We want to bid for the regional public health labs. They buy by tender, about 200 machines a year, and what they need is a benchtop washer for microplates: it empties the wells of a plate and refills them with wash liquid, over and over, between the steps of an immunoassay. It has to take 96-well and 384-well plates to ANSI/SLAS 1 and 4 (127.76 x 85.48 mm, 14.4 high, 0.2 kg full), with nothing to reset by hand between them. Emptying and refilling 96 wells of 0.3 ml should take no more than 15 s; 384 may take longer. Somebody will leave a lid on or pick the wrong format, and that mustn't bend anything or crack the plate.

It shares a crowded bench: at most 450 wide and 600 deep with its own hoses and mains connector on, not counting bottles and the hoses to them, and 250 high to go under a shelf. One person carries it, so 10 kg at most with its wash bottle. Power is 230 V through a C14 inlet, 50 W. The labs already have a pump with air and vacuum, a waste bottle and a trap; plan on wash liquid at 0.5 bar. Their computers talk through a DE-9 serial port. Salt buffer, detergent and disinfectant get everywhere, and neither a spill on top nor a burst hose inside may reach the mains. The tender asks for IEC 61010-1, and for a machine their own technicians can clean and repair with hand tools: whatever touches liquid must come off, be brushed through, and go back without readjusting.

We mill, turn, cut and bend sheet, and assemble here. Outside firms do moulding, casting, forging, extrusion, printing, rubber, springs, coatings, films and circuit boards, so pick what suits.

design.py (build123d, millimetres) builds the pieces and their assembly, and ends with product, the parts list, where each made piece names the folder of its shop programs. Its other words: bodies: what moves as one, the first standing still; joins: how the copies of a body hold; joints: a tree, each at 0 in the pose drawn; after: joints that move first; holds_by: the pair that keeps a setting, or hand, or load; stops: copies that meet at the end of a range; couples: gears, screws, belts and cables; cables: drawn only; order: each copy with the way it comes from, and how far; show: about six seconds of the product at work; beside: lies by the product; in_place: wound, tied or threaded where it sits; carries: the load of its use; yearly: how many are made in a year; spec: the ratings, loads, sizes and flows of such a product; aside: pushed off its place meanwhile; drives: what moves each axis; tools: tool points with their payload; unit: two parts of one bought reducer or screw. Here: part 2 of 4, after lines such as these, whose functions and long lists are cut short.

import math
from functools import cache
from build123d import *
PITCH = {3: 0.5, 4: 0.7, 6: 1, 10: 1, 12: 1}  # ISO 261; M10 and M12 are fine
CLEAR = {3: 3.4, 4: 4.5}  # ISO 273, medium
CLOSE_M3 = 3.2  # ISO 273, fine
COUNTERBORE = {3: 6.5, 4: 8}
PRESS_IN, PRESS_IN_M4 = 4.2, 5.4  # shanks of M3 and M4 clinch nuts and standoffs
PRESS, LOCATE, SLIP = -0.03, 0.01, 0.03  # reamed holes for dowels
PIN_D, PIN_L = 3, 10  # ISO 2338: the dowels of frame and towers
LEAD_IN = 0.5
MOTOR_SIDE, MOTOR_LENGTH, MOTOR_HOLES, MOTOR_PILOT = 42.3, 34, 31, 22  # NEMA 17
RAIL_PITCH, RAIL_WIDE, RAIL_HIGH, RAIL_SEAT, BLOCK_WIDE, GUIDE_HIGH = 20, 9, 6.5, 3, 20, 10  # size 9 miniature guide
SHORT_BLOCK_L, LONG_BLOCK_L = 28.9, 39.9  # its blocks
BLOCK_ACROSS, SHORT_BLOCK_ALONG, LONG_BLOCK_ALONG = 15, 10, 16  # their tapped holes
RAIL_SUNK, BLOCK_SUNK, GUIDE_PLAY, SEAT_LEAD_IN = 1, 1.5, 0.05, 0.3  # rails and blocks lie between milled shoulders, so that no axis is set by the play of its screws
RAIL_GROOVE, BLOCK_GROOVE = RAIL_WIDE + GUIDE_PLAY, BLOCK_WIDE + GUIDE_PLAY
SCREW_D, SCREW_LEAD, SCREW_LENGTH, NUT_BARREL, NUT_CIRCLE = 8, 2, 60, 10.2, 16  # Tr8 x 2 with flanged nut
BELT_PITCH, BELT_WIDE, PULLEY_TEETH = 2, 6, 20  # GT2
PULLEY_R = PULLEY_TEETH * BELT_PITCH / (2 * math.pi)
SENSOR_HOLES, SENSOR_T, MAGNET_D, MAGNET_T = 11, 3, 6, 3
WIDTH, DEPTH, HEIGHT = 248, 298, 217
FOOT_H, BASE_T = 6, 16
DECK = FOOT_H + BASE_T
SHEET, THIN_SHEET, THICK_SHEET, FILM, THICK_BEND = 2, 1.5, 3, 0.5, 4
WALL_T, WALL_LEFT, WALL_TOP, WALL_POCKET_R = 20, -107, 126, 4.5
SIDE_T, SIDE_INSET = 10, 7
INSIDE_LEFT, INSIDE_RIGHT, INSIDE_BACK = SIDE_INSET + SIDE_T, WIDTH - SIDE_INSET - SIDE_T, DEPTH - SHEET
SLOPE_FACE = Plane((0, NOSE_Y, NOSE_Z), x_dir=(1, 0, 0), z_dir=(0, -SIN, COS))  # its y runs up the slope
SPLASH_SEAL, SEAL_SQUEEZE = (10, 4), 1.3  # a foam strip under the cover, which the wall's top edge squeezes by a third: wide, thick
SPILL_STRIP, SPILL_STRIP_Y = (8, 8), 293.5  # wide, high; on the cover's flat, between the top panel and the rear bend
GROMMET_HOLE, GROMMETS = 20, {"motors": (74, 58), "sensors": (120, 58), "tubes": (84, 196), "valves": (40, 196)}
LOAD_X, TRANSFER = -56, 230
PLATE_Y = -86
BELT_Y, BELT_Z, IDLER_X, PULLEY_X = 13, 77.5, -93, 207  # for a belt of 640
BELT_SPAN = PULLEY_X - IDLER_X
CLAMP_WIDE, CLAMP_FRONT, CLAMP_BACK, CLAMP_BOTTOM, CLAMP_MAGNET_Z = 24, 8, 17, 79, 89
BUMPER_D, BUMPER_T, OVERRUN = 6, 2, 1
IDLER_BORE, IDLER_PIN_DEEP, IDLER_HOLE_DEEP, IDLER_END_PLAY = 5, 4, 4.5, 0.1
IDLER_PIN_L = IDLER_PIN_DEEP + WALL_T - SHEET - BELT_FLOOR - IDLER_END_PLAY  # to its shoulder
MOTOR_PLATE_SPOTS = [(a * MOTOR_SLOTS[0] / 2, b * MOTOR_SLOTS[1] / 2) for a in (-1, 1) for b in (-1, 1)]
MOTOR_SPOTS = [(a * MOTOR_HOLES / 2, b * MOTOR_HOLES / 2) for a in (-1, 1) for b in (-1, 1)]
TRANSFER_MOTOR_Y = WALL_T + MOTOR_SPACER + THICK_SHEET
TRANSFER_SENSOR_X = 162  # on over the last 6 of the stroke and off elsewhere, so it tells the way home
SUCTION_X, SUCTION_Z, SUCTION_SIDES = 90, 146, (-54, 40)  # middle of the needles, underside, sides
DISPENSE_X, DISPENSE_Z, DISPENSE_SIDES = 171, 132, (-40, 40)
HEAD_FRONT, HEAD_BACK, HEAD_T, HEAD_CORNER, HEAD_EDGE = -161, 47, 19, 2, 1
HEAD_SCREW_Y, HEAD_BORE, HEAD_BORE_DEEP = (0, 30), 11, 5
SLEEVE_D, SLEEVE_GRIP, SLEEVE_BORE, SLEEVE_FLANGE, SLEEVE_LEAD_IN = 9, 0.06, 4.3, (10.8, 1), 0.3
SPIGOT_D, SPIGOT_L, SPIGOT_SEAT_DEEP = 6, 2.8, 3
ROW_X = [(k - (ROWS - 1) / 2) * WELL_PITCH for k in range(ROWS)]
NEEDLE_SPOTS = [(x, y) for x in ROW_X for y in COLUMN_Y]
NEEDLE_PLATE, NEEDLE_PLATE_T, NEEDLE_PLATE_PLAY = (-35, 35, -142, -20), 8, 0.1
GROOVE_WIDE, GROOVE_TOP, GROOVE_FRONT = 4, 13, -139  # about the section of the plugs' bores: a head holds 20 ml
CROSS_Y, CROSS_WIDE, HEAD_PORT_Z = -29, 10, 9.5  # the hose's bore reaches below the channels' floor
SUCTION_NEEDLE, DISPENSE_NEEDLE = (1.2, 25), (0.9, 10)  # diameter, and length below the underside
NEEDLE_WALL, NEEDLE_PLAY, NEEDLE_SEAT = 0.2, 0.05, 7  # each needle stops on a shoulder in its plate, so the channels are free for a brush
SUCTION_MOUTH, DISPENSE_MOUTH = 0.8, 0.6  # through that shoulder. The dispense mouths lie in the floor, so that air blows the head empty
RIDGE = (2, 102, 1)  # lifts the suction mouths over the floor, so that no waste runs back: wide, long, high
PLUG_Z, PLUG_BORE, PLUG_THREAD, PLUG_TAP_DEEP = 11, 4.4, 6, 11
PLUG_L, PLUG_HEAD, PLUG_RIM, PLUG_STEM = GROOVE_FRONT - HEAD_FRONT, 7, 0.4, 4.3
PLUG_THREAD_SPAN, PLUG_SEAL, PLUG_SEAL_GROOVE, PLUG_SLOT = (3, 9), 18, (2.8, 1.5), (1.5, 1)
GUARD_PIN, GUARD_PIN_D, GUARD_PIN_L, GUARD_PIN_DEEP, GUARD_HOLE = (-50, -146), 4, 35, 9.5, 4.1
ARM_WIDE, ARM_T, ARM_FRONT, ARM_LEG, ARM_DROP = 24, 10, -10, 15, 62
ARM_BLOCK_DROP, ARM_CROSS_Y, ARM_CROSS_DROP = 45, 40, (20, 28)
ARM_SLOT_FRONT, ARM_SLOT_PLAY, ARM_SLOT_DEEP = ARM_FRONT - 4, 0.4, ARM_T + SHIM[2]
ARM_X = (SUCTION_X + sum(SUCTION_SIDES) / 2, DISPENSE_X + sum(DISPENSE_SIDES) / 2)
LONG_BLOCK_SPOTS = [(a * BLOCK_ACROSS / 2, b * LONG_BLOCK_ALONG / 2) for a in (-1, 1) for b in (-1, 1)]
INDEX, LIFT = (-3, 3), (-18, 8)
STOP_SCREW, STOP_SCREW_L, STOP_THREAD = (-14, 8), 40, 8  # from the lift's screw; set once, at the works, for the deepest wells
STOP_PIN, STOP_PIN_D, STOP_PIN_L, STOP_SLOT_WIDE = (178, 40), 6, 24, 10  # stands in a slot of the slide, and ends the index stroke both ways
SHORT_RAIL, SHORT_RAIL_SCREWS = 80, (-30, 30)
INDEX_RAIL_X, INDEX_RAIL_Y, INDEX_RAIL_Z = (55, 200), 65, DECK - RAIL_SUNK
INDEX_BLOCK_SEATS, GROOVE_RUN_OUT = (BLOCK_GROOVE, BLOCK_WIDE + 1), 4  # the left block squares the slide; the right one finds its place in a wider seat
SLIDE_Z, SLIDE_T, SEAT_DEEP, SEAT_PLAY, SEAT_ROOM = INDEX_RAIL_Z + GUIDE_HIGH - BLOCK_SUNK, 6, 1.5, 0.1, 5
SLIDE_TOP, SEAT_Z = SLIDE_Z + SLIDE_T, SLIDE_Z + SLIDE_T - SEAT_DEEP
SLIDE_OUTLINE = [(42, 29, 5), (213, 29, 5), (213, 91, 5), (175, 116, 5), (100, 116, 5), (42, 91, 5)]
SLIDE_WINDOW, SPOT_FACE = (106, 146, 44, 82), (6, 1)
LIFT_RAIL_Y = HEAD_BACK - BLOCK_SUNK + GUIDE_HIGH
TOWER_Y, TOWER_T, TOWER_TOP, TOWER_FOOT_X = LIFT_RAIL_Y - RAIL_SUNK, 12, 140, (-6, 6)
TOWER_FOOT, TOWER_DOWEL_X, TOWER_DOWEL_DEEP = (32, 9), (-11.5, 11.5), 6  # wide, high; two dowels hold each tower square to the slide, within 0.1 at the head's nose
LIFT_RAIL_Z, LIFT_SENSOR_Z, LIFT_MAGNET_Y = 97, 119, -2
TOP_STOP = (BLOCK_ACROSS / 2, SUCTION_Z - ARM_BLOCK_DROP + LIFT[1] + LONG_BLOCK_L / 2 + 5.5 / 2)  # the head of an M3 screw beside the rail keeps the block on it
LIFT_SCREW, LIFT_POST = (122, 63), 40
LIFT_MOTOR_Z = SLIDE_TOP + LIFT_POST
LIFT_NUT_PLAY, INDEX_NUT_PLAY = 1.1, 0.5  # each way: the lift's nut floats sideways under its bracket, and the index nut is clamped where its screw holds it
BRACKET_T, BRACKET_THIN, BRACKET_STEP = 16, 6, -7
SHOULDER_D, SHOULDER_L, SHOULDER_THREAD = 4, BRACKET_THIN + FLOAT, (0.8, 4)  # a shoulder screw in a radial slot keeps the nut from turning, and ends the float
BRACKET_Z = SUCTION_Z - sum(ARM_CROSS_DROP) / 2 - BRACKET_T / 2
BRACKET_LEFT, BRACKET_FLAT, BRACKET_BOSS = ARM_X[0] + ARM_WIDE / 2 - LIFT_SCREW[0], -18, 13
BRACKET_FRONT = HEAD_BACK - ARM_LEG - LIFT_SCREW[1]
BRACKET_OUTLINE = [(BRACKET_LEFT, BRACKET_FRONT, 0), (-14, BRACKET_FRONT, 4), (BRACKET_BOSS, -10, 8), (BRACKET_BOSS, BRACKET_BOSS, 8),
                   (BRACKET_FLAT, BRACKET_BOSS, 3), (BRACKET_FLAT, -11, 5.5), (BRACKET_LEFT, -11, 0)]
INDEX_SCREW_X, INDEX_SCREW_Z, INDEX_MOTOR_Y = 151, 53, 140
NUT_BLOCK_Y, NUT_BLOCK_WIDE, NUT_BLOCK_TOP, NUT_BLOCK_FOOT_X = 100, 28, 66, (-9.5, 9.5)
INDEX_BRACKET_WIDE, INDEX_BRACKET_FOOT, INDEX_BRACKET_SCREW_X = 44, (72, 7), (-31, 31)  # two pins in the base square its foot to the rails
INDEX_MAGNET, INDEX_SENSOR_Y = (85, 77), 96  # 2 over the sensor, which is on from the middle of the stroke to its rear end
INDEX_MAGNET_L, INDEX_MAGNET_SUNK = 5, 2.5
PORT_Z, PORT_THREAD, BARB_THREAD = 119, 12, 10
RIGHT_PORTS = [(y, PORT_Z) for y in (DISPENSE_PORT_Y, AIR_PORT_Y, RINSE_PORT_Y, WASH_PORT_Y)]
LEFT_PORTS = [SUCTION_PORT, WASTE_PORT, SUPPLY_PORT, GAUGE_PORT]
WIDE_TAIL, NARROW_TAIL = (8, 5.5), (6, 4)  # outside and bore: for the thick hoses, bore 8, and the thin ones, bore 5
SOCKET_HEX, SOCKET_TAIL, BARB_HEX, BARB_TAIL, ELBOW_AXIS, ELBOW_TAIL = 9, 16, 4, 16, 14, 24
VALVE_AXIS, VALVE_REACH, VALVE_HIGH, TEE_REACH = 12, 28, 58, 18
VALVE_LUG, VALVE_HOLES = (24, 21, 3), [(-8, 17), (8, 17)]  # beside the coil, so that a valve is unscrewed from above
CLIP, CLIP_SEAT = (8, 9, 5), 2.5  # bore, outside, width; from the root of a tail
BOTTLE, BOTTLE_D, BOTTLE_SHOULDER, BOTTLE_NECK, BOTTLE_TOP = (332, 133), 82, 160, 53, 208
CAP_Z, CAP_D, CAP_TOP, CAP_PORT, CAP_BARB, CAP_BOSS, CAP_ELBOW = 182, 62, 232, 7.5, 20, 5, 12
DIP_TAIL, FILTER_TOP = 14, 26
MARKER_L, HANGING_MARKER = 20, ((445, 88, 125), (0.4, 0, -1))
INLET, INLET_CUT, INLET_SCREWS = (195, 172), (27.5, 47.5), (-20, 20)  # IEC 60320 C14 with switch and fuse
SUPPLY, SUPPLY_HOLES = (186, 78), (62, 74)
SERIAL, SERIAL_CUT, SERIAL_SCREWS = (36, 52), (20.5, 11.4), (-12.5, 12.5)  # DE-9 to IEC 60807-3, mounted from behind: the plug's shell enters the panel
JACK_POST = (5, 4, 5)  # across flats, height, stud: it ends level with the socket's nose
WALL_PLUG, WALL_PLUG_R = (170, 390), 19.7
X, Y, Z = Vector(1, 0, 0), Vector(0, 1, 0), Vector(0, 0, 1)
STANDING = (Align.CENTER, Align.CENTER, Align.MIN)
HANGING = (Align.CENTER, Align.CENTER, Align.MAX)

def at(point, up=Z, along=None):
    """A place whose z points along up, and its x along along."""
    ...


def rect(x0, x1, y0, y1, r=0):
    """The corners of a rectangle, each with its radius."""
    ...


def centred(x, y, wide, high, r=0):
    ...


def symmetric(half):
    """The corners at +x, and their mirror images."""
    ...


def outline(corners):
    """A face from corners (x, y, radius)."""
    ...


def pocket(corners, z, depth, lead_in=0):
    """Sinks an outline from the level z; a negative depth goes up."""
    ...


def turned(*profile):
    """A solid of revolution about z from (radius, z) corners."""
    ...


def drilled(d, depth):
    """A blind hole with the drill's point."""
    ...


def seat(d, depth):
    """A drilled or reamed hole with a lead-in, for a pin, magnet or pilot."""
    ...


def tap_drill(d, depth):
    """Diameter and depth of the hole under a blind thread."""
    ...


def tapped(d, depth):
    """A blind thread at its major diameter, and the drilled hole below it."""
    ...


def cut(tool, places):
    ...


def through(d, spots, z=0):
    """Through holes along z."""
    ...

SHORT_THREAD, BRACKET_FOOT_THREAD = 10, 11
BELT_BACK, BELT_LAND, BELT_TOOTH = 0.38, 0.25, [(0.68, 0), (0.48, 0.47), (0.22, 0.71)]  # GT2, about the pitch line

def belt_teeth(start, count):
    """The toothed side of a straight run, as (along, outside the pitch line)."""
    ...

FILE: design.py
# ================================================================ Index and lift axes
SLIDE_BLOCK_SCREWS = [(x + u, INDEX_RAIL_Y + v) for x in INDEX_RAIL_X for u, v in LONG_BLOCK_SPOTS]
SLIDE_BLOCK_SEATS = [centred(x, INDEX_RAIL_Y, wide, LONG_BLOCK_L + 2 * GROOVE_RUN_OUT, 3.5) for x, wide in zip(INDEX_RAIL_X, INDEX_BLOCK_SEATS)]
TOWER_SCREWS, TOWER_DOWELS = ([(x + u, TOWER_Y + TOWER_T / 2) for x in ARM_X for u in places] for places in (TOWER_FOOT_X, TOWER_DOWEL_X))
SLIDE_FOOT_SCREWS = TOWER_SCREWS + [(INDEX_SCREW_X + u, NUT_BLOCK_Y + TOWER_T / 2) for u in NUT_BLOCK_FOOT_X]
NUT_BLOCK_SEAT = centred(INDEX_SCREW_X, NUT_BLOCK_Y + TOWER_T / 2, NUT_BLOCK_WIDE + 2 * SEAT_ROOM, TOWER_T + SEAT_PLAY, 3.5)
LIFT_POSTS = [(LIFT_SCREW[0] + x, LIFT_SCREW[1] + y) for x, y in MOTOR_PLATE_SPOTS]
SLIDE_OPENING, MAGNET_SEAT = rect(*SLIDE_WINDOW, 6), MAGNET_D + 0.1
STOP_SLOT = centred(*STOP_PIN, STOP_SLOT_WIDE, STOP_PIN_D + INDEX[1] - INDEX[0], 3.5)


def make_slide_plate():
    with BuildPart() as plate:
        extrude(outline(SLIDE_OUTLINE), amount=SLIDE_T)
        pocket(SLIDE_OPENING, SLIDE_T, SLIDE_T)
        pocket(STOP_SLOT, SLIDE_T, SLIDE_T)
        pocket(NUT_BLOCK_SEAT, SLIDE_T, SEAT_DEEP, SEAT_LEAD_IN)
        for recess in SLIDE_BLOCK_SEATS:
            pocket(recess, 0, -BLOCK_SUNK, SEAT_LEAD_IN)
        cut(seat(PIN_D + PRESS, SLIDE_T), [(x, y, SLIDE_T) for x, y in TOWER_DOWELS])
        with Locations(*[(x, y, SLIDE_T) for x, y in SLIDE_BLOCK_SCREWS]):
            CounterBoreHole(CLEAR[3] / 2, SPOT_FACE[0] / 2, SPOT_FACE[1])
        through(CLEAR[4], SLIDE_FOOT_SCREWS)
        through(4, LIFT_POSTS)
        cut(drilled(MAGNET_SEAT, INDEX_MAGNET_SUNK), [at((*INDEX_MAGNET, 0), -Z)])
    return plate.part


TOWER_HOLES = [(x, z - SLIDE_TOP) for x, z in [(0, LIFT_RAIL_Z + v) for v in SHORT_RAIL_SCREWS] + [(u, DISPENSE_Z - ARM_BLOCK_DROP + v) for u, v in LONG_BLOCK_SPOTS] + [TOP_STOP]]
TOWER_SENSOR_HOLES = [LIFT_SENSOR_Z + a * SENSOR_HOLES / 2 - SLIDE_TOP for a in (-1, 1)]
TOWER_HIGH, SENSOR_THREAD = TOWER_TOP - SLIDE_TOP, 6
TOWER_OUTLINE = symmetric([(TOWER_FOOT[0] / 2, 0, 0), (TOWER_FOOT[0] / 2, TOWER_FOOT[1], 0), (ARM_WIDE / 2, TOWER_FOOT[1] + (TOWER_FOOT[0] - ARM_WIDE) / 2, 8), (ARM_WIDE / 2, TOWER_HIGH, 0)])
TOWER_GROOVE = rect(-RAIL_GROOVE / 2, RAIL_GROOVE / 2, -5, TOWER_HIGH + 5)


def make_tower():
    """One carries the lift's rail and sensor, the other the dispense arm. Lies face up."""
    with BuildPart() as tower:
        extrude(outline(TOWER_OUTLINE), amount=-TOWER_T)
        pocket(TOWER_GROOVE, 0, RAIL_SUNK)
        through(3, TOWER_HOLES)
        cut(tapped(4, SHORT_THREAD), [at((x, 0, -TOWER_T / 2), -Y) for x in TOWER_FOOT_X])
        cut(seat(PIN_D + LOCATE, TOWER_DOWEL_DEEP), [at((x, 0, -TOWER_T / 2), -Y) for x in TOWER_DOWEL_X])
        cut(tapped(3, SENSOR_THREAD), [at((ARM_WIDE / 2, y, -TOWER_T / 2), X) for y in TOWER_SENSOR_HOLES])
    return tower.part


ARM_OUTLINE = [(ARM_FRONT, 0, 0), (HEAD_BACK - ARM_LEG, 0, 5.5), (HEAD_BACK - ARM_LEG, -ARM_DROP, 1), (HEAD_BACK, -ARM_DROP, 1), (HEAD_BACK, ARM_T, 1), (ARM_FRONT, ARM_T, 1)]
ARM_THREAD = ARM_T + 2.5


def make_head_arm():
    """Lies on its side: x and y are the machine's y and z, from the head's underside."""
    with BuildPart() as arm:
        extrude(outline(ARM_OUTLINE), amount=ARM_WIDE / 2, both=True)
        pocket(rect(HEAD_BACK - BLOCK_SUNK, HEAD_BACK, -ARM_DROP, ARM_T), BLOCK_GROOVE / 2, BLOCK_GROOVE)
        through(CLEAR[3], [(ARM_CROSS_Y, -drop) for drop in ARM_CROSS_DROP])
        with Locations(*[at((HEAD_BACK, v - ARM_BLOCK_DROP, u), X) for u, v in LONG_BLOCK_SPOTS]):
            Hole(CLEAR[3] / 2)
        for hole in (tapped(4, ARM_THREAD), seat(SPIGOT_D, SPIGOT_SEAT_DEEP)):
            cut(hole, [at((y, ARM_T, 0), Y) for y in HEAD_SCREW_Y])
    return arm.part


SPACER_LONG, SPACER_T, SPACER_TONGUE = 30, GUIDE_HIGH - RAIL_SUNK, RAIL_SUNK - 0.2
SPACER_OUTLINE = centred(0, 0, BLOCK_WIDE, SPACER_LONG, 1)


def make_arm_spacer():
    with BuildPart() as spacer:
        extrude(outline(SPACER_OUTLINE), amount=SPACER_T)
        Box(RAIL_WIDE, SPACER_LONG, SPACER_TONGUE, align=HANGING)
        through(CLEAR[3], LONG_BLOCK_SPOTS)
    return spacer.part


NUT_SPOTS = [(0, -NUT_CIRCLE / 2), (0, NUT_CIRCLE / 2)]
LIFT_NUT_BORE, INDEX_NUT_BORE, INDEX_NUT_SLOT = NUT_BARREL + 2 * LIFT_NUT_PLAY, NUT_BARREL + 2 * INDEX_NUT_PLAY, 3 + 2 * INDEX_NUT_PLAY
BRACKET_SCREW_Z = [SUCTION_Z - drop - BRACKET_Z for drop in ARM_CROSS_DROP]
BRACKET_THREAD, MAGNET_SUNK, SHOULDER_SLOT = 8, 2, SHOULDER_D + 0.3
BRACKET_SLOT = rect(-SHOULDER_SLOT / 2, SHOULDER_SLOT / 2, NUT_SPOTS[0][1] - LIFT_NUT_PLAY - SHOULDER_SLOT / 2, 0, 2)
BRACKET_CUTAWAY = rect(BRACKET_STEP, BRACKET_BOSS + 6, BRACKET_FRONT - 6, BRACKET_BOSS + 6)


def make_nut_bracket():
    """The origin is where it rests on the flange of the lift's nut. Only the rail guides it: the nut is free to follow its screw."""
    with BuildPart() as bracket:
        extrude(outline(BRACKET_OUTLINE), amount=BRACKET_T)
        pocket(BRACKET_CUTAWAY, BRACKET_T, BRACKET_T - BRACKET_THIN)
        cut(seat(LIFT_NUT_BORE, BRACKET_T), [at((0, 0, 0), -Z)])
        pocket(BRACKET_SLOT, BRACKET_THIN, BRACKET_THIN)
        through(4, [STOP_SCREW])
        cut(drilled(CLEAR[4], BRACKET_T - STOP_THREAD), [at((*STOP_SCREW, 0), -Z)])
        cut(tapped(3, BRACKET_THREAD), [at((BRACKET_LEFT, ARM_CROSS_Y - LIFT_SCREW[1], z), -X) for z in BRACKET_SCREW_Z])
        cut(drilled(MAGNET_SEAT, MAGNET_SUNK), [at((BRACKET_FLAT, LIFT_MAGNET_Y, BRACKET_T / 2), -X)])
    return bracket.part


NUT_BLOCK_OUTLINE = [(x, y, 4 * (y > 0)) for x, y, r in rect(-NUT_BLOCK_WIDE / 2, NUT_BLOCK_WIDE / 2, SEAT_Z - INDEX_SCREW_Z, NUT_BLOCK_TOP - INDEX_SCREW_Z)]


def make_nut_block():
    """The nut's screws are tightened last, with the slide run back to the motor."""
    with BuildPart() as block:
        extrude(outline(NUT_BLOCK_OUTLINE), amount=-TOWER_T)
        cut(seat(INDEX_NUT_BORE, TOWER_T), [at((0, 0, -TOWER_T), -Z)])
        with BuildSketch():
            SlotCenterToCenter(NUT_CIRCLE, INDEX_NUT_SLOT, rotation=90)
        extrude(amount=-TOWER_T, mode=Mode.SUBTRACT)
        cut(tapped(4, SHORT_THREAD), [at((x, SEAT_Z - INDEX_SCREW_Z, -TOWER_T / 2), -Y) for x in NUT_BLOCK_FOOT_X])
    return block.part


INDEX_SOLE, PILOT_SEAT = DECK - INDEX_SCREW_Z, MOTOR_PILOT + GUIDE_PLAY
INDEX_EAR = INDEX_SOLE + INDEX_BRACKET_FOOT[1]
INDEX_BRACKET_OUTLINE = symmetric([(INDEX_BRACKET_FOOT[0] / 2, INDEX_SOLE, 0), (INDEX_BRACKET_FOOT[0] / 2, INDEX_EAR, 1),
                                   (INDEX_BRACKET_WIDE / 2, INDEX_EAR, 4.5), (INDEX_BRACKET_WIDE / 2, INDEX_BRACKET_WIDE / 2, 4)])


def make_index_bracket():
    """Lies face up, about the screw's axis. Its sole, the motor's face and the pilot's seat are cut in one set-up."""
    with BuildPart() as bracket:
        extrude(outline(INDEX_BRACKET_OUTLINE), amount=-TOWER_T)
        cut(seat(PILOT_SEAT, TOWER_T), [at((0, 0, -TOWER_T), -Z)])
        with Locations(*MOTOR_SPOTS):
            CounterBoreHole(CLEAR[3] / 2, COUNTERBORE[3] / 2, TOWER_T - THICK_SHEET)
        with Locations(*[at((x, INDEX_EAR, -TOWER_T / 2), Y) for x in INDEX_BRACKET_SCREW_X]):
            Hole(CLEAR[4] / 2, INDEX_BRACKET_FOOT[1])
    return bracket.part


# ================================================================ Heads
NEEDLE_RECESS = rect(*NEEDLE_PLATE, 4)
CROSS_CHANNEL = centred(0, CROSS_Y, ROW_X[-1] - ROW_X[0] + GROOVE_WIDE, CROSS_WIDE, GROOVE_WIDE / 2)
HEAD_PORT_THREAD, HEAD_PORT_END = 9, ROW_X[-1] - 3
PLUG_MOUTHS = [at((x, HEAD_FRONT, PLUG_Z), -Y) for x in ROW_X]


def head_outline(sides):
    return rect(*sides, HEAD_FRONT, HEAD_BACK, HEAD_CORNER)


def arm_slot(sides):
    return rect(sum(sides) / 2 - (ARM_WIDE + ARM_SLOT_PLAY) / 2, sum(sides) / 2 + (ARM_WIDE + ARM_SLOT_PLAY) / 2, ARM_SLOT_FRONT, HEAD_BACK + 10, 3.5)


def head(sides, hose):
    """The origin is on the underside, in line with the middle of the needles; the hose enters at sides[hose]."""
    port = at((sides[hose], CROSS_Y, HEAD_PORT_Z), X if hose else -X)
    with BuildPart() as block:
        extrude(outline(head_outline(sides)), amount=HEAD_T)
        chamfer(block.edges().group_by(Axis.Z)[-1], HEAD_EDGE)
        pocket(NEEDLE_RECESS, 0, -NEEDLE_PLATE_T, LEAD_IN)
        pocket(CROSS_CHANNEL, 0, -GROOVE_TOP)
        with BuildSketch():
            with Locations(*[(x, (GROOVE_FRONT + CROSS_Y + GROOVE_WIDE / 2) / 2) for x in ROW_X]):
                SlotOverall(CROSS_Y + GROOVE_WIDE / 2 - GROOVE_FRONT, GROOVE_WIDE, rotation=90)
        extrude(amount=GROOVE_TOP, mode=Mode.SUBTRACT)
        pocket(arm_slot(sides), 0, -ARM_SLOT_DEEP, LEAD_IN)
        with Locations(*[(sum(sides) / 2, y, HEAD_T) for y in HEAD_SCREW_Y]):
            CounterBoreHole(SLEEVE_D / 2, HEAD_BORE / 2, HEAD_BORE_DEEP)
        cut(drilled(PLUG_THREAD - PITCH[PLUG_THREAD], tap_drill(PLUG_THREAD, PLUG_TAP_DEEP)[1]), PLUG_MOUTHS)
        cut(drilled(PLUG_BORE, PLUG_L + GROOVE_WIDE / 2), PLUG_MOUTHS)
        with Locations(*PLUG_MOUTHS):
            CounterSinkHole(PLUG_THREAD / 2, PLUG_HEAD / 2, PLUG_TAP_DEEP, 90)
        cut(drilled(BARB_THREAD - PITCH[BARB_THREAD], abs(sides[hose]) - HEAD_PORT_END), [port])
        with Locations(port):
            Hole(BARB_THREAD / 2, HEAD_PORT_THREAD)
    return block.part


def make_suction_head():
    with BuildPart() as block:
        add(head(SUCTION_SIDES, 0))
        cut(seat(GUARD_HOLE, GUARD_PIN_DEEP), [at((*GUARD_PIN, 0), -Z)])
    return block.part


def make_dispense_head():
    return head(DISPENSE_SIDES, 1)


NEEDLE_PLATE_OUTLINE = rect(NEEDLE_PLATE[0] + NEEDLE_PLATE_PLAY, NEEDLE_PLATE[1] - NEEDLE_PLATE_PLAY,
                            NEEDLE_PLATE[2] - PLATE_Y + NEEDLE_PLATE_PLAY, NEEDLE_PLATE[3] - PLATE_Y - NEEDLE_PLATE_PLAY, 4)


def needle_plate(d, mouth, ridged):
    """The needles go in dry, from below, up to their shoulders; epoxy is then run into the lead-ins."""
    r = (d + NEEDLE_PLAY) / 2
    with BuildPart() as plate:
        extrude(outline(NEEDLE_PLATE_OUTLINE), amount=NEEDLE_PLATE_T)
        if ridged:
            with Locations(*[(x, 0, NEEDLE_PLATE_T) for x in ROW_X]):
                Box(*RIDGE, align=STANDING)
        through(mouth, NEEDLE_SPOTS)
        cut(turned((0, 0), (r + LEAD_IN, 0), (r, LEAD_IN), (r, NEEDLE_SEAT), (0, NEEDLE_SEAT)), NEEDLE_SPOTS)
    return plate.part


def make_suction_plate():
    return needle_plate(SUCTION_NEEDLE[0], SUCTION_MOUTH, ridged=True)


def make_dispense_plate():
    return needle_plate(DISPENSE_NEEDLE[0], DISPENSE_MOUTH, ridged=False)


def needle(d, out):
    with BuildPart() as tube:
        with BuildSketch(Plane.XY.offset(-out)):
            Circle(d / 2)
            Circle(d / 2 - NEEDLE_WALL, mode=Mode.SUBTRACT)
        extrude(amount=out + NEEDLE_SEAT)
    return tube.part


def make_suction_needle():
    return needle(*SUCTION_NEEDLE)


def make_dispense_needle():
    return needle(*DISPENSE_NEEDLE)


SLEEVE_L = HEAD_T - HEAD_BORE_DEEP - ARM_SLOT_DEEP


def make_head_sleeve():
    """z = 0 bears on the shim."""
    with BuildPart() as sleeve:
        Cylinder((SLEEVE_D + SLEEVE_GRIP) / 2, SLEEVE_L, align=STANDING)
        Cylinder((SPIGOT_D - SLIP) / 2, SPIGOT_L, align=HANGING)
        rims = sleeve.edges().filter_by(GeomType.CIRCLE).group_by(Axis.Z)
        chamfer([level.sort_by(SortBy.RADIUS)[-1] for level in rims[:2]], SLEEVE_LEAD_IN)
        with Locations((0, 0, SLEEVE_L)):
            Cylinder(SLEEVE_FLANGE[0] / 2, SLEEVE_FLANGE[1], align=STANDING)
        Hole(SLEEVE_BORE / 2)
    return sleeve.part


PLUG_CONE, PLUG_THREAD_LEAD = (PLUG_HEAD - PLUG_STEM) / 2, (PLUG_THREAD - PLUG_STEM) / 2


def make_channel_plug():
    """Comes out for cleaning. z = 0 is the head's front face."""
    thread, stem, floor = PLUG_THREAD / 2, PLUG_STEM / 2, PLUG_SEAL_GROOVE[0] / 2
    first, last = PLUG_THREAD_SPAN
    near, far = PLUG_SEAL - PLUG_SEAL_GROOVE[1] / 2, PLUG_SEAL + PLUG_SEAL_GROOVE[1] / 2
    with BuildPart() as plug:
        with BuildSketch(Plane.XZ):
            Polygon((0, PLUG_RIM), (PLUG_HEAD / 2, PLUG_RIM), (PLUG_HEAD / 2, 0), (stem, -PLUG_CONE), (stem, -first), (thread, -first), (thread, PLUG_THREAD_LEAD - last),
                    (stem, -last), (stem, -near), (floor, -near), (floor, -far), (stem, -far), (stem, LEAD_IN - PLUG_L), (stem - LEAD_IN, -PLUG_L), (0, -PLUG_L), align=None)
        revolve(axis=Axis.Z)
        with Locations((0, 0, PLUG_RIM)):
            Box(PLUG_HEAD + 1, PLUG_SLOT[0], PLUG_SLOT[1], align=HANGING, mode=Mode.SUBTRACT)
    return plug.part


# ================================================================ Bought parts
def socket_screw(d, length, crown, top, key):
    with BuildPart() as screw:
        add(turned((0, -length), (0.38 * d, -length), (d / 2, 0.12 * d - length), *crown, (0, top)))
        with BuildSketch(Plane.XY.offset(top)):
            RegularPolygon(key / 2, 6, major_radius=False)
        extrude(amount=-0.35 * d, mode=Mode.SUBTRACT)
    return screw.part


@cache
def make_cap_screw(d, length):
    r, key = {3: (2.75, 2.5), 4: (3.5, 3)}[d]
    return socket_screw(d, length, [(d / 2, 0), (r, 0), (r, 0.9 * d), (0.9 * r, d)], d, key)


@cache
def make_button_screw(d, length):
    r, high = 0.95 * d, 0.55 * d
    return socket_screw(d, length, [(d / 2, 0), (r, 0), (r, 0.15 * high), (0.9 * r, 0.42 * high), (0.68 * r, 0.78 * high), (0.42 * r, high)], high, {3: 2, 4: 2.5}[d])


@cache
def make_countersunk_screw(d, length):
    return socket_screw(d, length, [(d / 2, -0.62 * d), (1.12 * d, 0)], 0, {3: 2, 4: 2.5}[d])


def ring(bore, outside, high, z=0):
    return turned((bore / 2, z), (outside / 2, z), (outside / 2, z + high), (bore / 2, z + high))


def make_dowel(d, length):
    return turned((0, 0), (0.4 * d, 0), (d / 2, 0.1 * d), (d / 2, length - 0.1 * d), (0.4 * d, length), (0, length))


def make_grooved_pin(d, length):
    """The three ridges of its grooved half are drawn as a plain swelling"""
    r, swell, end = d / 2, d / 2 + 0.04, 0.1 * d
    return turned((0, 0), (r - end, 0), (r, end), (swell, 2 * end), (swell, length / 2 - end), (r, length / 2), (r, length - end), (r - end, length), (0, length))


def hexagon(flats, high, z=0):
    with BuildSketch(Plane.XY.offset(z)) as section:
        RegularPolygon(flats / 2, 6, major_radius=False)
    extrude(section.sketch, amount=high)


def make_nut(d, flats, high):
    with BuildPart() as nut:
        hexagon(flats, high)
        Hole(d / 2)
    return nut.part


def make_stop_screw():
    with BuildPart() as screw:
        hexagon(7, 2.8)
        with Locations(at((0, 0, 0), -Z)):
            add(make_stud(4, STOP_SCREW_L))
    return screw.part


def make_shoulder_screw():
    """z = 0 is the end of the shoulder."""
    (neck, end), r = SHOULDER_THREAD, SHOULDER_D / 2
    return socket_screw(3, end, [(1.5, -neck), (1.1, -neck), (1.1, 0), (r, 0), (r, SHOULDER_L), (3.5, SHOULDER_L), (3.5, SHOULDER_L + 2.7), (3.2, SHOULDER_L + 3)], SHOULDER_L + 3, 2)


POST_THREAD, POST_UNDERCUT = 8, 1.5 * PITCH[4]


def make_motor_post():
    with BuildPart() as post:
        Cylinder(4.13, LIFT_POST, align=STANDING)
        chamfer(post.edges().filter_by(GeomType.CIRCLE), 0.56)
        with BuildSketch():
            RegularPolygon(3.5, 6, major_radius=False, rotation=30)
        extrude(amount=LIFT_POST, mode=Mode.INTERSECT)
        add(turned((0, 0), (1.55, 0), (1.55, -POST_UNDERCUT), (2, -POST_UNDERCUT), (2, 0.42 - POST_THREAD), (1.58, -POST_THREAD), (0, -POST_THREAD)))
        with Locations((0, 0, LIFT_POST)):
            Hole(2, POST_THREAD)
    return post.part


def make_clinch_nut(d):
    shank, body, high = {3: (PRESS_IN, 6.3, 1.5), 4: (PRESS_IN_M4, 7.9, 2)}[d]
    return turned((d / 2, -0.9), (shank / 2, -0.9), (shank / 2, 0), (body / 2, 0), (body / 2, high), (d / 2, high))


def make_stud(d, length):
    return turned((0, 0), (d / 2, 0), (d / 2, length - 0.12 * d), (0.38 * d, length), (0, length))


FOOT_SEAT = 2.2


def make_foot():
    return turned((1.65, 0), (6, 0), (5.1, 0.8 - FOOT_H), (4.4, -FOOT_H), (3.4, -FOOT_H), (3.4, -FOOT_SEAT), (1.65, -FOOT_SEAT))


def make_bumper():
    return turned((0, 0), (BUMPER_D / 2, 0), (BUMPER_D / 2 - 0.5, -BUMPER_T), (0, -BUMPER_T))


def make_magnet(length):
    return turned((0, 0), (MAGNET_D / 2, 0), (MAGNET_D / 2, length), (0, length))


def make_plug_seal():
    with BuildPart() as seal:
        Torus(PLUG_SEAL_GROOVE[0] / 2 + 0.5, 0.5)
    return seal.part

def make_grommet():
    """The membrane, which closes round each lead, isn't drawn"""
    r, t, lip = GROMMET_HOLE / 2, THIN_SHEET, 2.5
    with BuildPart() as grommet:
        revolve(Plane.XZ * outline([(r - lip, 2, 0.4), (r + lip, 2, 0.8), (r + lip, 0, 0.8), (r, 0, 0), (r, -t, 0), (r + lip, -t, 0.8), (r + lip, -t - 2, 0.8), (r - lip, -t - 2, 0.4)]), axis=Axis.Z)
    return grommet.part


def make_splash_seal():
    """Reaches from one side wall to the other. Drawn as it is before the cover squeezes it."""
    with BuildPart() as strip:
        Box(INSIDE_RIGHT - INSIDE_LEFT, *SPLASH_SEAL, align=HANGING)
    return strip.part


def make_spill_strip():
    """Keeps a spill on the cover from running off the rear edge, onto the mains connector."""
    with BuildPart() as strip:
        Box(WIDTH, *SPILL_STRIP, align=STANDING)
    return strip.part


def rail_section(play):
    w, n, h = RAIL_WIDE / 2 + play, 3.7 + play, RAIL_HIGH
    half = [(w, 0), (w, 0.45 * h), (n, 0.58 * h), (n, 0.68 * h), (w, 0.8 * h), (w, h + play)]
    return Plane.YZ * outline([(y, z, 0) for y, z in half] + [(-y, z, 0) for y, z in half[::-1]])


def make_rail(length):
    with BuildPart() as rail:
        extrude(rail_section(0), amount=length / 2, both=True)
        with Locations((0, 0, RAIL_HIGH)):
            with GridLocations(RAIL_PITCH, 1, (length - 10) // RAIL_PITCH + 1, 1):
                CounterBoreHole(1.75, 3, RAIL_HIGH - RAIL_SEAT)
    return rail.part


def make_block(length, along):
    with BuildPart() as block:
        with Locations((0, 0, 2)):
            Box(length - 10, BLOCK_WIDE, GUIDE_HIGH - 2, align=STANDING)
            Box(length, 19.4, GUIDE_HIGH - 2.4, align=STANDING)  # end caps with wipers
        extrude(rail_section(0.05), amount=length, both=True, mode=Mode.SUBTRACT)
        with Locations((0, 0, GUIDE_HIGH)):
            with GridLocations(along, BLOCK_ACROSS, 2, 2):
                Hole(1.5, 3)
    return block.part


def make_motor(shaft):
    """Flange on z = 0; the leads leave at -y."""
    with BuildPart() as motor:
        for top, long, corner in ((0, 8, 4.5), (-8, MOTOR_LENGTH - 17, 6), (9 - MOTOR_LENGTH, 9, 4.5)):
            with BuildSketch(Plane.XY.offset(top)) as section:
                Rectangle(MOTOR_SIDE, MOTOR_SIDE)
                chamfer(section.vertices(), corner)
            extrude(amount=-long)
        Cylinder(MOTOR_PILOT / 2, 2, align=STANDING)
        Hole(shaft / 2 + 0.03, MOTOR_LENGTH - 4)
        with Locations(*MOTOR_SPOTS):
            Hole(1.5, 4.5)
    return motor.part


def make_motor_shaft():
    with BuildPart() as shaft:
        add(turned((0, 4.1 - MOTOR_LENGTH), (2.5, 4.1 - MOTOR_LENGTH), (2.5, 23.7), (2.2, 24), (0, 24)))
        with Locations((2, 0, 9)):
            Box(1, 5, 15, align=(Align.MIN, Align.CENTER, Align.MIN), mode=Mode.SUBTRACT)
    return shaft.part


def make_lead_screw():
    r = SCREW_D / 2
    return turned((0, 4.1 - MOTOR_LENGTH), (r, 4.1 - MOTOR_LENGTH), (r, SCREW_LENGTH - 0.8), (r - 0.8, SCREW_LENGTH), (0, SCREW_LENGTH))


def make_lead_nut():
    """z = 0 is the flange's bearing face."""
    with BuildPart() as nut:
        add(ring(SCREW_D + 0.1, NUT_BARREL, 15, -5))
        add(ring(SCREW_D + 0.1, 22, 3.5, -3.5))
        with PolarLocations(NUT_CIRCLE / 2, 4):
            Hole(1.5)
    return nut.part


def toothed_wheel(bore):
    """A GT2 wheel between its flanges, centred on z = 0."""
    with BuildSketch() as groove:
        Polygon((0.3, 0.65), (-0.75, 0.56), (-0.75, -0.56), (0.3, -0.65), align=None)
        fillet(groove.vertices().sort_by(Axis.X)[:2], 0.5)
    with BuildPart() as wheel:
        with BuildSketch():
            Circle(PULLEY_R - BELT_LAND)
            with PolarLocations(PULLEY_R - BELT_LAND, PULLEY_TEETH):
                add(groove.sketch, mode=Mode.SUBTRACT)
        extrude(amount=3.5, both=True)
        with Locations((0, 0, -4), (0, 0, 4)):
            Cylinder(8, 1)
        Hole(bore / 2)
    return wheel.part


PULLEY_HUB, PULLEY_MIDDLE = 7, 11.5  # from the hub's end
SET_SCREW_L, SET_SCREWS = 5, [(X, 2), (Y, 2.5)]  # way and tip: one on the shaft's flat, one on its round


def make_drive_pulley():
    with BuildPart() as pulley:
        add(ring(5, 16, PULLEY_HUB))
        with Locations((0, 0, PULLEY_MIDDLE)):
            add(toothed_wheel(5))
        with Locations(*[at((0, 0, PULLEY_HUB / 2), way) for way, tip in SET_SCREWS]):
            Cylinder(1.53, 16, align=STANDING, mode=Mode.SUBTRACT)
    return pulley.part


def make_pulley_screws():
    with BuildPart() as screws:
        for way, tip in SET_SCREWS:
            top = Plane(at(way * (tip + SET_SCREW_L) + Z * (PULLEY_HUB / 2), way))
            with BuildSketch(top):
                Circle(1.5)
            extrude(amount=-SET_SCREW_L)
            with BuildSketch(top):
                RegularPolygon(0.75, 6, major_radius=False)
            extrude(amount=-SET_SCREW_L / 2, mode=Mode.SUBTRACT)
    return screws.part


def make_idler_wheel():
    return toothed_wheel(8.06)


def make_idler_hub():
    return ring(IDLER_BORE, 8, IDLER_PIN_L - IDLER_PIN_DEEP, BELT_Y - WALL_T + SHEET + IDLER_END_PLAY)


def on_belt(s, h):
    """The point s along the loop, from the top of the idler toward the motor, and h outside the pitch line."""
    half = BELT_SPAN + math.pi * PULLEY_R
    if s >= half:
        x, y = on_belt(s - half, h)
        return BELT_SPAN - x, -y
    turn = max(s - BELT_SPAN, 0) / PULLEY_R
    return min(s, BELT_SPAN) + (PULLEY_R + h) * math.sin(turn), (PULLEY_R + h) * math.cos(turn)


BELT_TEETH = 2 * BELT_SPAN // BELT_PITCH + PULLEY_TEETH


def make_belt():
    with BuildPart() as belt:
        with BuildSketch():
            with Locations((BELT_SPAN / 2, 0)):
                SlotCenterToCenter(BELT_SPAN, 2 * (PULLEY_R + BELT_BACK))
            Polygon(*[on_belt(s, h) for s, h in belt_teeth(BELT_PITCH / 2, BELT_TEETH)][::-1], align=None, mode=Mode.SUBTRACT)
        extrude(amount=BELT_WIDE / 2, both=True)
    return belt.part


SENSOR_TAIL = 11


def make_home_sensor():
    """Senses at +x; its lead leaves at -x."""
    with BuildPart() as sensor:
        extrude(outline(rect(-SENSOR_TAIL, 15, -5.5, 5.5, 1.5)), amount=SENSOR_T)
        through(CLOSE_M3, [(-SENSOR_HOLES / 2, 0), (SENSOR_HOLES / 2, 0)])
    return sensor.part


def tail(d, bore, length):
    """A hose tail with two barbs, from z = 0 up."""
    r = d / 2
    return turned((bore / 2, 0), (r - 0.4, 0), (r - 0.4, length - 9), (r + 0.4, length - 9), (r - 0.4, length - 4.5), (r + 0.4, length - 4.5), (r - 0.5, length), (bore / 2, length))


def make_port_socket(size, length=SOCKET_TAIL):
    with BuildPart() as socket:
        hexagon(17, SOCKET_HEX)
        Cylinder(PORT_THREAD / 2, SIDE_T, align=HANGING)
        with Locations(at((0, 0, -SIDE_T), -Z)):
            add(tail(*size, length))
        Hole(size[1] / 2)
        with Locations((0, 0, SOCKET_HEX)):
            Hole(BARB_THREAD / 2, 7)
    return socket.part


BARB_STUB = 5


def make_hose_barb(size):
    with BuildPart() as barb:
        hexagon(13, BARB_HEX)
        Cylinder(BARB_THREAD / 2, BARB_STUB, align=HANGING)
        with Locations((0, 0, BARB_HEX)):
            add(tail(*size, BARB_TAIL))
        Hole(size[1] / 2)
    return barb.part


def make_hose_elbow(size, turns=(0,)):
    """Its tails stand at these angles from +x, and swivel."""
    ways = [X.rotate(Axis.Z, turn) for turn in turns]
    with BuildPart() as elbow:
        hexagon(13, BARB_HEX)
        Cylinder(BARB_THREAD / 2, BARB_STUB, align=HANGING)
        Cylinder(6, ELBOW_AXIS + 6.5, align=STANDING)
        with Locations(*[at(Z * ELBOW_AXIS, way, Z) for way in ways]):
            Cylinder(size[0] / 2 + 1.5, ELBOW_TAIL - BARB_TAIL, align=STANDING)
            with Locations(Z * (ELBOW_TAIL - BARB_TAIL)):
                add(tail(*size, BARB_TAIL))
            Cylinder(size[1] / 2 - 0.1, ELBOW_TAIL, align=STANDING, mode=Mode.SUBTRACT)
        with Locations((0, 0, ELBOW_AXIS + 3)):
            Cylinder(size[1] / 2, ELBOW_AXIS + 3 + BARB_STUB, align=HANGING, mode=Mode.SUBTRACT)
    return elbow.part


def make_gauge_filter():
    """Lets air through to the vacuum sensor, and no liquid. Its membrane isn't drawn"""
    with BuildPart() as disc:
        hexagon(13, BARB_HEX)
        Cylinder(BARB_THREAD / 2, BARB_STUB, align=HANGING)
        add(turned((0, BARB_HEX), (6, BARB_HEX), (14, BARB_HEX + 2), (14, BARB_HEX + 6), (6, BARB_HEX + 8), (0, BARB_HEX + 8)))
        with Locations((0, 0, BARB_HEX + 8)):
            add(tail(*NARROW_TAIL, BARB_TAIL))
        Hole(NARROW_TAIL[1] / 2)
    return disc.part


RELIEF_L, RELIEF_THREAD, RELIEF_AXIS, RELIEF_REACH, RELIEF_THROTTLE = 16, 6, 5, 26, 0.8


def make_relief_valve():
    """Sits between the air port and its elbow, and vents at -y. The throttle in its inlet limits what it has to pass. Its seat and spring aren't drawn"""
    bore = NARROW_TAIL[1]
    with BuildPart() as valve:
        hexagon(17, RELIEF_L)
        Cylinder(BARB_THREAD / 2, BARB_STUB, align=HANGING)
        with Locations(at((0, 0, RELIEF_AXIS), -Y)):
            Cylinder(4.5, RELIEF_REACH, align=STANDING)
            Cylinder(bore / 2, RELIEF_REACH - 5, align=STANDING, mode=Mode.SUBTRACT)
        with Locations((0, 0, RELIEF_L)):
            Hole(BARB_THREAD / 2, RELIEF_THREAD)
            Hole(bore / 2, RELIEF_L - 1.5)
        with Locations(at((0, 0, -BARB_STUB), -Z)):
            Hole(bore / 2, BARB_STUB)
        Hole(RELIEF_THROTTLE / 2)
    return valve.part


def make_hose_clip():
    """A spring band, with the grips for the pliers at +x."""
    with BuildPart() as clip:
        add(ring(*CLIP))
        with Locations(*[Rot(0, 0, turn) * Pos(CLIP[0] / 2 + 0.1, 0) for turn in (-35, 35)]):
            Box(3.5, 0.5, CLIP[2], align=(Align.MIN, Align.CENTER, Align.MIN))
    return clip.part


def make_valve(size):
    """Flow along +x; the coil stands above, and the lug lies at +y. With the coil off, the hexagon under it unscrews the bonnet."""
    with BuildPart() as valve:
        Box(24, 24, 2 * VALVE_AXIS, align=STANDING)
        hexagon(20, 3, 2 * VALVE_AXIS)
        Box(*VALVE_LUG, align=(Align.CENTER, Align.MIN, Align.MIN))
        add(turned((0, 24), (8, 24), (8, 27), (12, 27), (12, VALVE_HIGH - 1), (11, VALVE_HIGH), (0, VALVE_HIGH)))
        with Locations(at((12, 0, VALVE_AXIS), X), at((-12, 0, VALVE_AXIS), -X)):
            add(tail(*size, VALVE_REACH - 12))
        with Locations(at((0, 0, VALVE_AXIS), X)):
            Hole(size[1] / 2)
        through(CLEAR[3], VALVE_HOLES)
    return valve.part


def make_tee():
    """Run along y and branch along +x, on a foot with a tapped hole."""
    with BuildPart() as tee:
        Cylinder(5, VALVE_AXIS + 5, align=STANDING)
        for way in (X, Y, -Y):
            with Locations(at((0, 0, VALVE_AXIS), way)):
                add(tail(*NARROW_TAIL, TEE_REACH))
        with Locations(at((0, 0, VALVE_AXIS), Y)):
            Hole(2)
        with Locations(at((0, 0, VALVE_AXIS), X)):
            Cylinder(1.95, TEE_REACH, align=STANDING, mode=Mode.SUBTRACT)
        Hole(2, 7)
    return tee.part


REGULATOR_BODY, REGULATOR_NECK, REGULATOR_NUT, REGULATOR_TAIL, REGULATOR_PORT = 30, 16, 5, 13, 7


def make_regulator():
    """z = 0 bears on the wall's inside; inlet at +x, outlet at -x, gauge nipple at +y."""
    with BuildPart() as body:
        Cylinder(14, REGULATOR_BODY, align=HANGING)
        Cylinder(7, REGULATOR_NECK, align=STANDING)
        with Locations((0, 0, REGULATOR_NECK)):
            Hole(2.53, 12)
        with Locations(*[at((a * REGULATOR_PORT, 0, -REGULATOR_BODY), -Z) for a in (-1, 1)]):
            add(tail(*NARROW_TAIL, REGULATOR_TAIL))
        with Locations((0, REGULATOR_PORT + 2, -REGULATOR_BODY)):
            Cylinder(1.4, REGULATOR_TAIL, align=HANGING)
    return body.part


def make_regulator_knob():
    with BuildPart() as knob:
        with Locations((0, 0, REGULATOR_NECK)):
            Cylinder(2.5, 11.9, align=HANGING)
            Cylinder(6.5, 17, align=STANDING)
        chamfer(knob.edges().group_by(Axis.Z)[-1], 0.8)
        with Locations((0, 0, REGULATOR_NECK + 6)):
            with PolarLocations(7, 12):
                Cylinder(1, 12, align=STANDING, mode=Mode.SUBTRACT)
    return knob.part


def make_regulator_nut():
    return turned((7, 0), (12, 0), (12, REGULATOR_NUT - 1), (11, REGULATOR_NUT), (7, REGULATOR_NUT))


def make_bottle():
    r, neck, wall = BOTTLE_D / 2, BOTTLE_NECK / 2, 2
    skin = lambda t: [(0, t, 0), (r - t, t, 8 - t), (r - t, BOTTLE_SHOULDER + 4 - t / 2, 14 - t), (neck - 2 * t, CAP_Z - 5 - t / 2, 4 + t), (neck - 2 * t, BOTTLE_TOP, 0), (0, BOTTLE_TOP, 0)]
    with BuildPart() as bottle:
        revolve(Plane.XZ * outline(skin(0)), axis=Axis.Z)
        revolve(Plane.XZ * outline(skin(wall)), axis=Axis.Z, mode=Mode.SUBTRACT)
    return bottle.part


def make_bottle_cap():
    """Wash liquid leaves at -x, through the dip tube's spigot; air enters by the elbow at +x."""
    r, neck = CAP_D / 2, BOTTLE_NECK / 2
    with BuildPart() as cap:
        revolve(Plane.XZ * outline([(neck, CAP_Z, 0), (r, CAP_Z, 1), (r - 0.5, BOTTLE_TOP, 1), (r - 3, BOTTLE_TOP + 1.5, 0), (r - 3, CAP_TOP - 11, 3), (18, CAP_TOP, 6), (0, CAP_TOP, 0),
                                    (0, CAP_TOP - 3, 0), (17, CAP_TOP - 3, 0), (neck - 2, CAP_TOP - 12, 0), (neck - 2, BOTTLE_TOP, 0), (neck, BOTTLE_TOP, 0)]), axis=Axis.Z)
        with Locations((0, 0, CAP_Z + 2)):
            with PolarLocations(r + 0.3, 24):
                Cylinder(1.3, 19, align=STANDING, mode=Mode.SUBTRACT)
        add(ring(CAP_D - 8, CAP_D - 3, 2, CAP_TOP - 14))  # the bead round the upper tier
        with Locations((0, 0, CAP_TOP - 12)):
            with PolarLocations(r - 5.5, 6, 30):
                Box(5, 3, 7, align=STANDING)  # grip lugs on the dome
        with Locations((-CAP_PORT, 0, CAP_TOP), (CAP_PORT, 0, CAP_TOP)):
            Cylinder(5, CAP_BOSS, align=STANDING)
        with Locations((-CAP_PORT, 0, CAP_TOP)):
            add(tail(*NARROW_TAIL, CAP_BARB))
        with Locations(at((-CAP_PORT, 0, CAP_TOP - 3), -Z)):
            add(tail(*NARROW_TAIL, DIP_TAIL))
        through(NARROW_TAIL[1], [(-CAP_PORT, 0)], CAP_TOP)
        with Locations((CAP_PORT, 0, CAP_TOP + CAP_BOSS)):
            Cylinder(6.5, 2 * (CAP_ELBOW - CAP_BOSS), align=STANDING)
        with Locations(at((CAP_PORT, 0, CAP_TOP + CAP_ELBOW), Y)):
            add(tail(*NARROW_TAIL, CAP_BARB))
            Cylinder(1.95, CAP_BARB, align=STANDING, mode=Mode.SUBTRACT)
        with Locations((CAP_PORT, 0, CAP_TOP + CAP_ELBOW + 3)):
            Cylinder(2, CAP_ELBOW + 7, align=HANGING, mode=Mode.SUBTRACT)
    return cap.part


def make_hose_marker():
    return ring(8, 11, MARKER_L)


def make_port_cap():
    """Shuts the rinse port, or its air tail, while no second bottle stands by."""
    return turned((3, 0), (6, 0), (6, BARB_TAIL - 1), (5, BARB_TAIL), (0, BARB_TAIL), (0, BARB_TAIL - 1.5), (3, BARB_TAIL - 1.5))


def make_dip_tube():
    return ring(6, 9, CAP_TOP - 3 - FILTER_TOP, FILTER_TOP)


def make_bottle_filter():
    with BuildPart() as strainer:
        add(turned((0, 4), (7, 4), (7, FILTER_TOP), (2, FILTER_TOP), (2, FILTER_TOP - 2), (5, FILTER_TOP - 2), (5, 6), (0, 6)))
        with Locations((0, 0, FILTER_TOP)):
            add(tail(*NARROW_TAIL, DIP_TAIL))
    return strainer.part


SUPPLY_TERMINAL_X, SUPPLY_TERMINAL_Z = [33.25 - 9.5 * k for k in range(5)], 18  # L, N, earth, 0 V, +24 V


def make_power_supply():
    with BuildPart() as supply:
        with Locations((-8.5, 0, 0)):
            Box(82, 82, 30, align=STANDING)
        Box(99, 82, 4, align=STANDING)
        with Locations((40, -SUPPLY_TERMINAL_X[2], 0)):
            Box(15, 49, SUPPLY_TERMINAL_Z - 1, align=STANDING)
            with GridLocations(1, 9.5, 1, 6):
                Box(15, 1.5, 25, align=STANDING)
            with GridLocations(1, 9.5, 1, 5):
                Cylinder(3.3, SUPPLY_TERMINAL_Z + 1.5, align=STANDING)
        with Locations((-8.5, 0, 30)):
            with GridLocations(8, 8, 8, 8):
                Hole(2.5, 1)
        with GridLocations(*SUPPLY_HOLES[::-1], 2, 2):
            Hole(1.5, 3)
    return supply.part


def make_terminal_cover():
    """Snaps over the barriers of the supply's terminals."""
    with BuildPart() as cover:
        with Locations((40, -SUPPLY_TERMINAL_X[2], 21)):
            Box(15, 51, 5, align=STANDING)
            Box(15, 49, 4, align=STANDING, mode=Mode.SUBTRACT)
    return cover.part


INLET_PINS, INLET_SWITCH, INLET_TABS, ROCKER_TILT = -13.5, 14, 32, 9
INLET_MOUTH = [(-12.3, -8.3), (12.3, -8.3), (12.3, 3.3), (7.3, 8.3), (-7.3, 8.3), (-12.3, 3.3)]
INLET_CONTACTS = [(-7, INLET_PINS - 2), (7, INLET_PINS - 2), (0, INLET_PINS + 2)]


def make_mains_inlet():
    with BuildPart() as inlet:
        with BuildSketch():
            RectangleRounded(31, 51.5, 2)
            with Locations(*[(x, 0) for x in INLET_SCREWS]):
                Circle(5)
            make_hull()
        extrude(amount=3)
        extrude(outline(centred(0, 0, INLET_CUT[0] - 0.4, INLET_CUT[1] - 0.4, 2.3)), amount=8 - INLET_TABS)
        pocket([(x, y + INLET_PINS, 0) for x, y in INLET_MOUTH], 3, 16.5)
        pocket(centred(0, INLET_SWITCH, 19.2, 13), 3, 9)
        with BuildSketch(Plane.XY.offset(3)):  # the gap round the fuse drawer, and its notch
            with Locations((0, 0.3)):
                Rectangle(24, 8)
                Rectangle(23, 7, mode=Mode.SUBTRACT)
            with Locations((0, -2.7)):
                Rectangle(7, 2)
        extrude(amount=-1.5, mode=Mode.SUBTRACT)
        with Locations(*[(x, y, -13.5) for x, y in INLET_CONTACTS]):
            Box(2, 4, 15, align=STANDING)
        with Locations(*[(x, y, -INLET_TABS) for x, y in INLET_CONTACTS + [(x, INLET_SWITCH + y) for x in (-4, 4) for y in (-3.5, 3.5)]]):
            Box(0.8, 4.8, 9, align=STANDING)
        with Locations(*[(x, 0, 3) for x in INLET_SCREWS]):
            CounterSinkHole(CLEAR[3] / 2, 3.2)
    return inlet.part


BOOT_FROM, BOOT_L, BOOT_WALL, BOOT_UNDERSIZE, BOOT_WIRES = 4, 44, 2, 2.2, 10  # the last: from the tabs to where the wires turn down


def make_inlet_boot():
    """Stretched over the back of the inlet; the wires leave by a slot below."""
    wide, high = (size - BOOT_UNDERSIZE for size in INLET_CUT)
    with BuildPart() as boot:
        extrude(Pos(0, 0, -BOOT_FROM) * outline(centred(0, 0, wide + 2 * BOOT_WALL, high + 2 * BOOT_WALL, 2.2 + BOOT_WALL)), amount=-BOOT_L)
        pocket(centred(0, 0, wide, high, 2.2), -BOOT_FROM, BOOT_L - BOOT_WALL)
        with Locations((0, high / 2, -INLET_TABS - BOOT_WIRES)):
            Box(13, 4 * BOOT_WALL, 6, mode=Mode.SUBTRACT)
    return boot.part


def make_mains_rocker():
    with BuildPart() as rocker:
        with BuildSketch(Plane.XZ):
            Polygon((-8.8, 3.2), (0, 1.8), (8.8, 3.2), (8.2, -3), (-8.2, -3), align=None)
        extrude(amount=6.3, both=True)
    return rocker.part


CONNECTOR_L = 45


def make_mains_connector():
    with BuildPart() as plug:
        extrude(Pos(0, INLET_PINS, 3) * outline([(0.985 * x, 0.98 * y, 0) for x, y in INLET_MOUTH]), amount=-16.5)
        with BuildSketch(Plane.XY.offset(3)):
            with Locations((0, INLET_PINS)):
                RectangleRounded(28, 19, 3)
        with BuildSketch(Plane.XY.offset(CONNECTOR_L)):
            with Locations((0, INLET_PINS)):
                RectangleRounded(12, 11, 4)
        loft()
        with Locations(*[(x, y, -13.5) for x, y in INLET_CONTACTS]):
            Box(1.94, 4.1, 15.5, align=STANDING, mode=Mode.SUBTRACT)  # sprung contacts
    return plug.part


WALL_PLUG_TAIL = 55


def make_mains_plug():
    """CEE 7/7, angled: pins along -z, cord along -y."""
    with BuildPart() as plug:
        add(turned((0, -17.5), (18.4, -17.5), (18.4, 0), (WALL_PLUG_R, 0), (WALL_PLUG_R, 12), (15, 19), (0, 19)))
        with Locations((-9.5, 0, -17.5), (9.5, 0, -17.5)):
            Cylinder(2.4, 19, align=HANGING)
        with Locations(at((0, -15, 9), -Y)):
            Cone(8, 4.5, WALL_PLUG_TAIL - 15, align=STANDING)
    return plug.part


def make_serial_socket():
    """z = 0 bears on the panel's inside."""
    with BuildPart() as socket:
        extrude(outline(centred(0, 0, 31, 12.5, 1)), amount=-3)
        extrude(outline(centred(0, 0, 19, 10.5, 2)), amount=-10)
        extrude(outline([(-7, -4, 2), (7, -4, 2), (8.5, 4, 2), (-8.5, 4, 2)]), amount=6)
        with Locations(*[(2.77 * (k - 4) / 2, 1.42 * (-1) ** k, 6) for k in range(9)]):
            Hole(0.55, 5)
        through(3, [(x, 0) for x in SERIAL_SCREWS])
    return socket.part


def make_jack_post():
    """Holds the socket, and takes the plug's 4-40 UNC screw."""
    flats, high, stud = JACK_POST
    with BuildPart() as post:
        hexagon(flats, high)
        with Locations(at((0, 0, 0), -Z)):
            add(make_stud(3, stud))
        with Locations((0, 0, high)):
            Hole(2.84 / 2, high - 0.5)
    return post.part


RING_T, RING_REACH, RING_BARREL = 0.75, 17, 1.65


def make_ring_terminal():
    with BuildPart() as terminal:
        with BuildSketch():
            Circle(4)
            Rectangle(6.8, 2.8, align=(Align.MIN, Align.CENTER))
            Circle(4.3 / 2, mode=Mode.SUBTRACT)
        extrude(amount=RING_T)
        with Locations(at((6.2, 0, RING_BARREL), X)):
            add(ring(2 * (RING_BARREL - RING_T), 2 * RING_BARREL, 4.8))
    return terminal.part


def make_terminal_sleeve():
    with BuildPart() as sleeve:
        with Locations(at((7, 0, RING_BARREL), X)):
            add(ring(2 * RING_BARREL + 0.06, 4.3, RING_REACH - 7))
    return sleeve.part


# ================================================================ Where the pieces stand
def upright(x, y, z):
    """For what is drawn in the x-z plane, with its z toward the front."""
    return at((x, y, z), -Y)


def sideways(x, y=0, z=0):
    """For what is drawn in the y-z plane, with its z toward the right."""
    return at((x, y, z), X)


def downward(spots, z):
    return [at((x, y, z)) for x, y in spots]


def upward(spots, z):
    return [at((x, y, z), -Z) for x, y in spots]


def from_front(spots, y):
    return [at((x, y, z), -Y) for x, z in spots]


def from_back(spots, y):
    return [at((x, y, z), Y) for x, z in spots]


def on_slope(x, up, out=0):
    return SLOPE_FACE.location * Pos(x, up, out)


FLIP = Rot(180, 0, 0)
HEADS = [Pos(SUCTION_X, 0, SUCTION_Z), Pos(DISPENSE_X, 0, DISPENSE_Z)]
PLUGS = [place * mouth for place in HEADS for mouth in PLUG_MOUTHS]
MOTORS = [at((PULLEY_X, TRANSFER_MOTOR_Y, BELT_Z), -Y, -X), at((INDEX_SCREW_X, INDEX_MOTOR_Y, INDEX_SCREW_Z), -Y, -Z), at((*LIFT_SCREW, LIFT_MOTOR_Z), Z, -X)]  # transfer, index, lift
PULLEY = at((PULLEY_X, BELT_Y + PULLEY_MIDDLE, BELT_Z), -Y, -X)
NUTS = [upright(INDEX_SCREW_X, NUT_BLOCK_Y + TOWER_T, INDEX_SCREW_Z), Pos(*LIFT_SCREW, BRACKET_Z)]
SHORT_GUIDES = [at((x, INDEX_RAIL_Y, INDEX_RAIL_Z), Z, Y) for x in INDEX_RAIL_X] + [at((ARM_X[0], LIFT_RAIL_Y, LIFT_RAIL_Z), -Y, Z)]
LONG_BLOCKS = SHORT_GUIDES[:2] + [at((ARM_X[0], LIFT_RAIL_Y, SUCTION_Z - ARM_BLOCK_DROP), -Y, Z)]
SENSORS = [at((TRANSFER_SENSOR_X, WALL_T, CLAMP_MAGNET_Z), Y, X), at((INDEX_MAGNET[0], INDEX_SENSOR_Y, DECK), Z, -Y),
           at((ARM_X[0] + ARM_WIDE / 2, TOWER_Y + TOWER_T / 2, LIFT_SENSOR_Z), X, Z)]
MAGNETS = [upright(LOAD_X, CLAMP_BACK, CLAMP_MAGNET_Z), NUTS[1] * sideways(BRACKET_FLAT + MAGNET_SUNK - MAGNET_T, LIFT_MAGNET_Y, BRACKET_T / 2)]
PORTS = [at((WIDTH - SIDE_INSET, y, z), X) for y, z in RIGHT_PORTS] + [at((SIDE_INSET, y, z), -X) for y, z in LEFT_PORTS]
PORT_BARBS = [PORTS[k] * Pos(0, 0, SOCKET_HEX) for k in (2, 3, 6, 5)]  # rinse, wash, air supply, waste
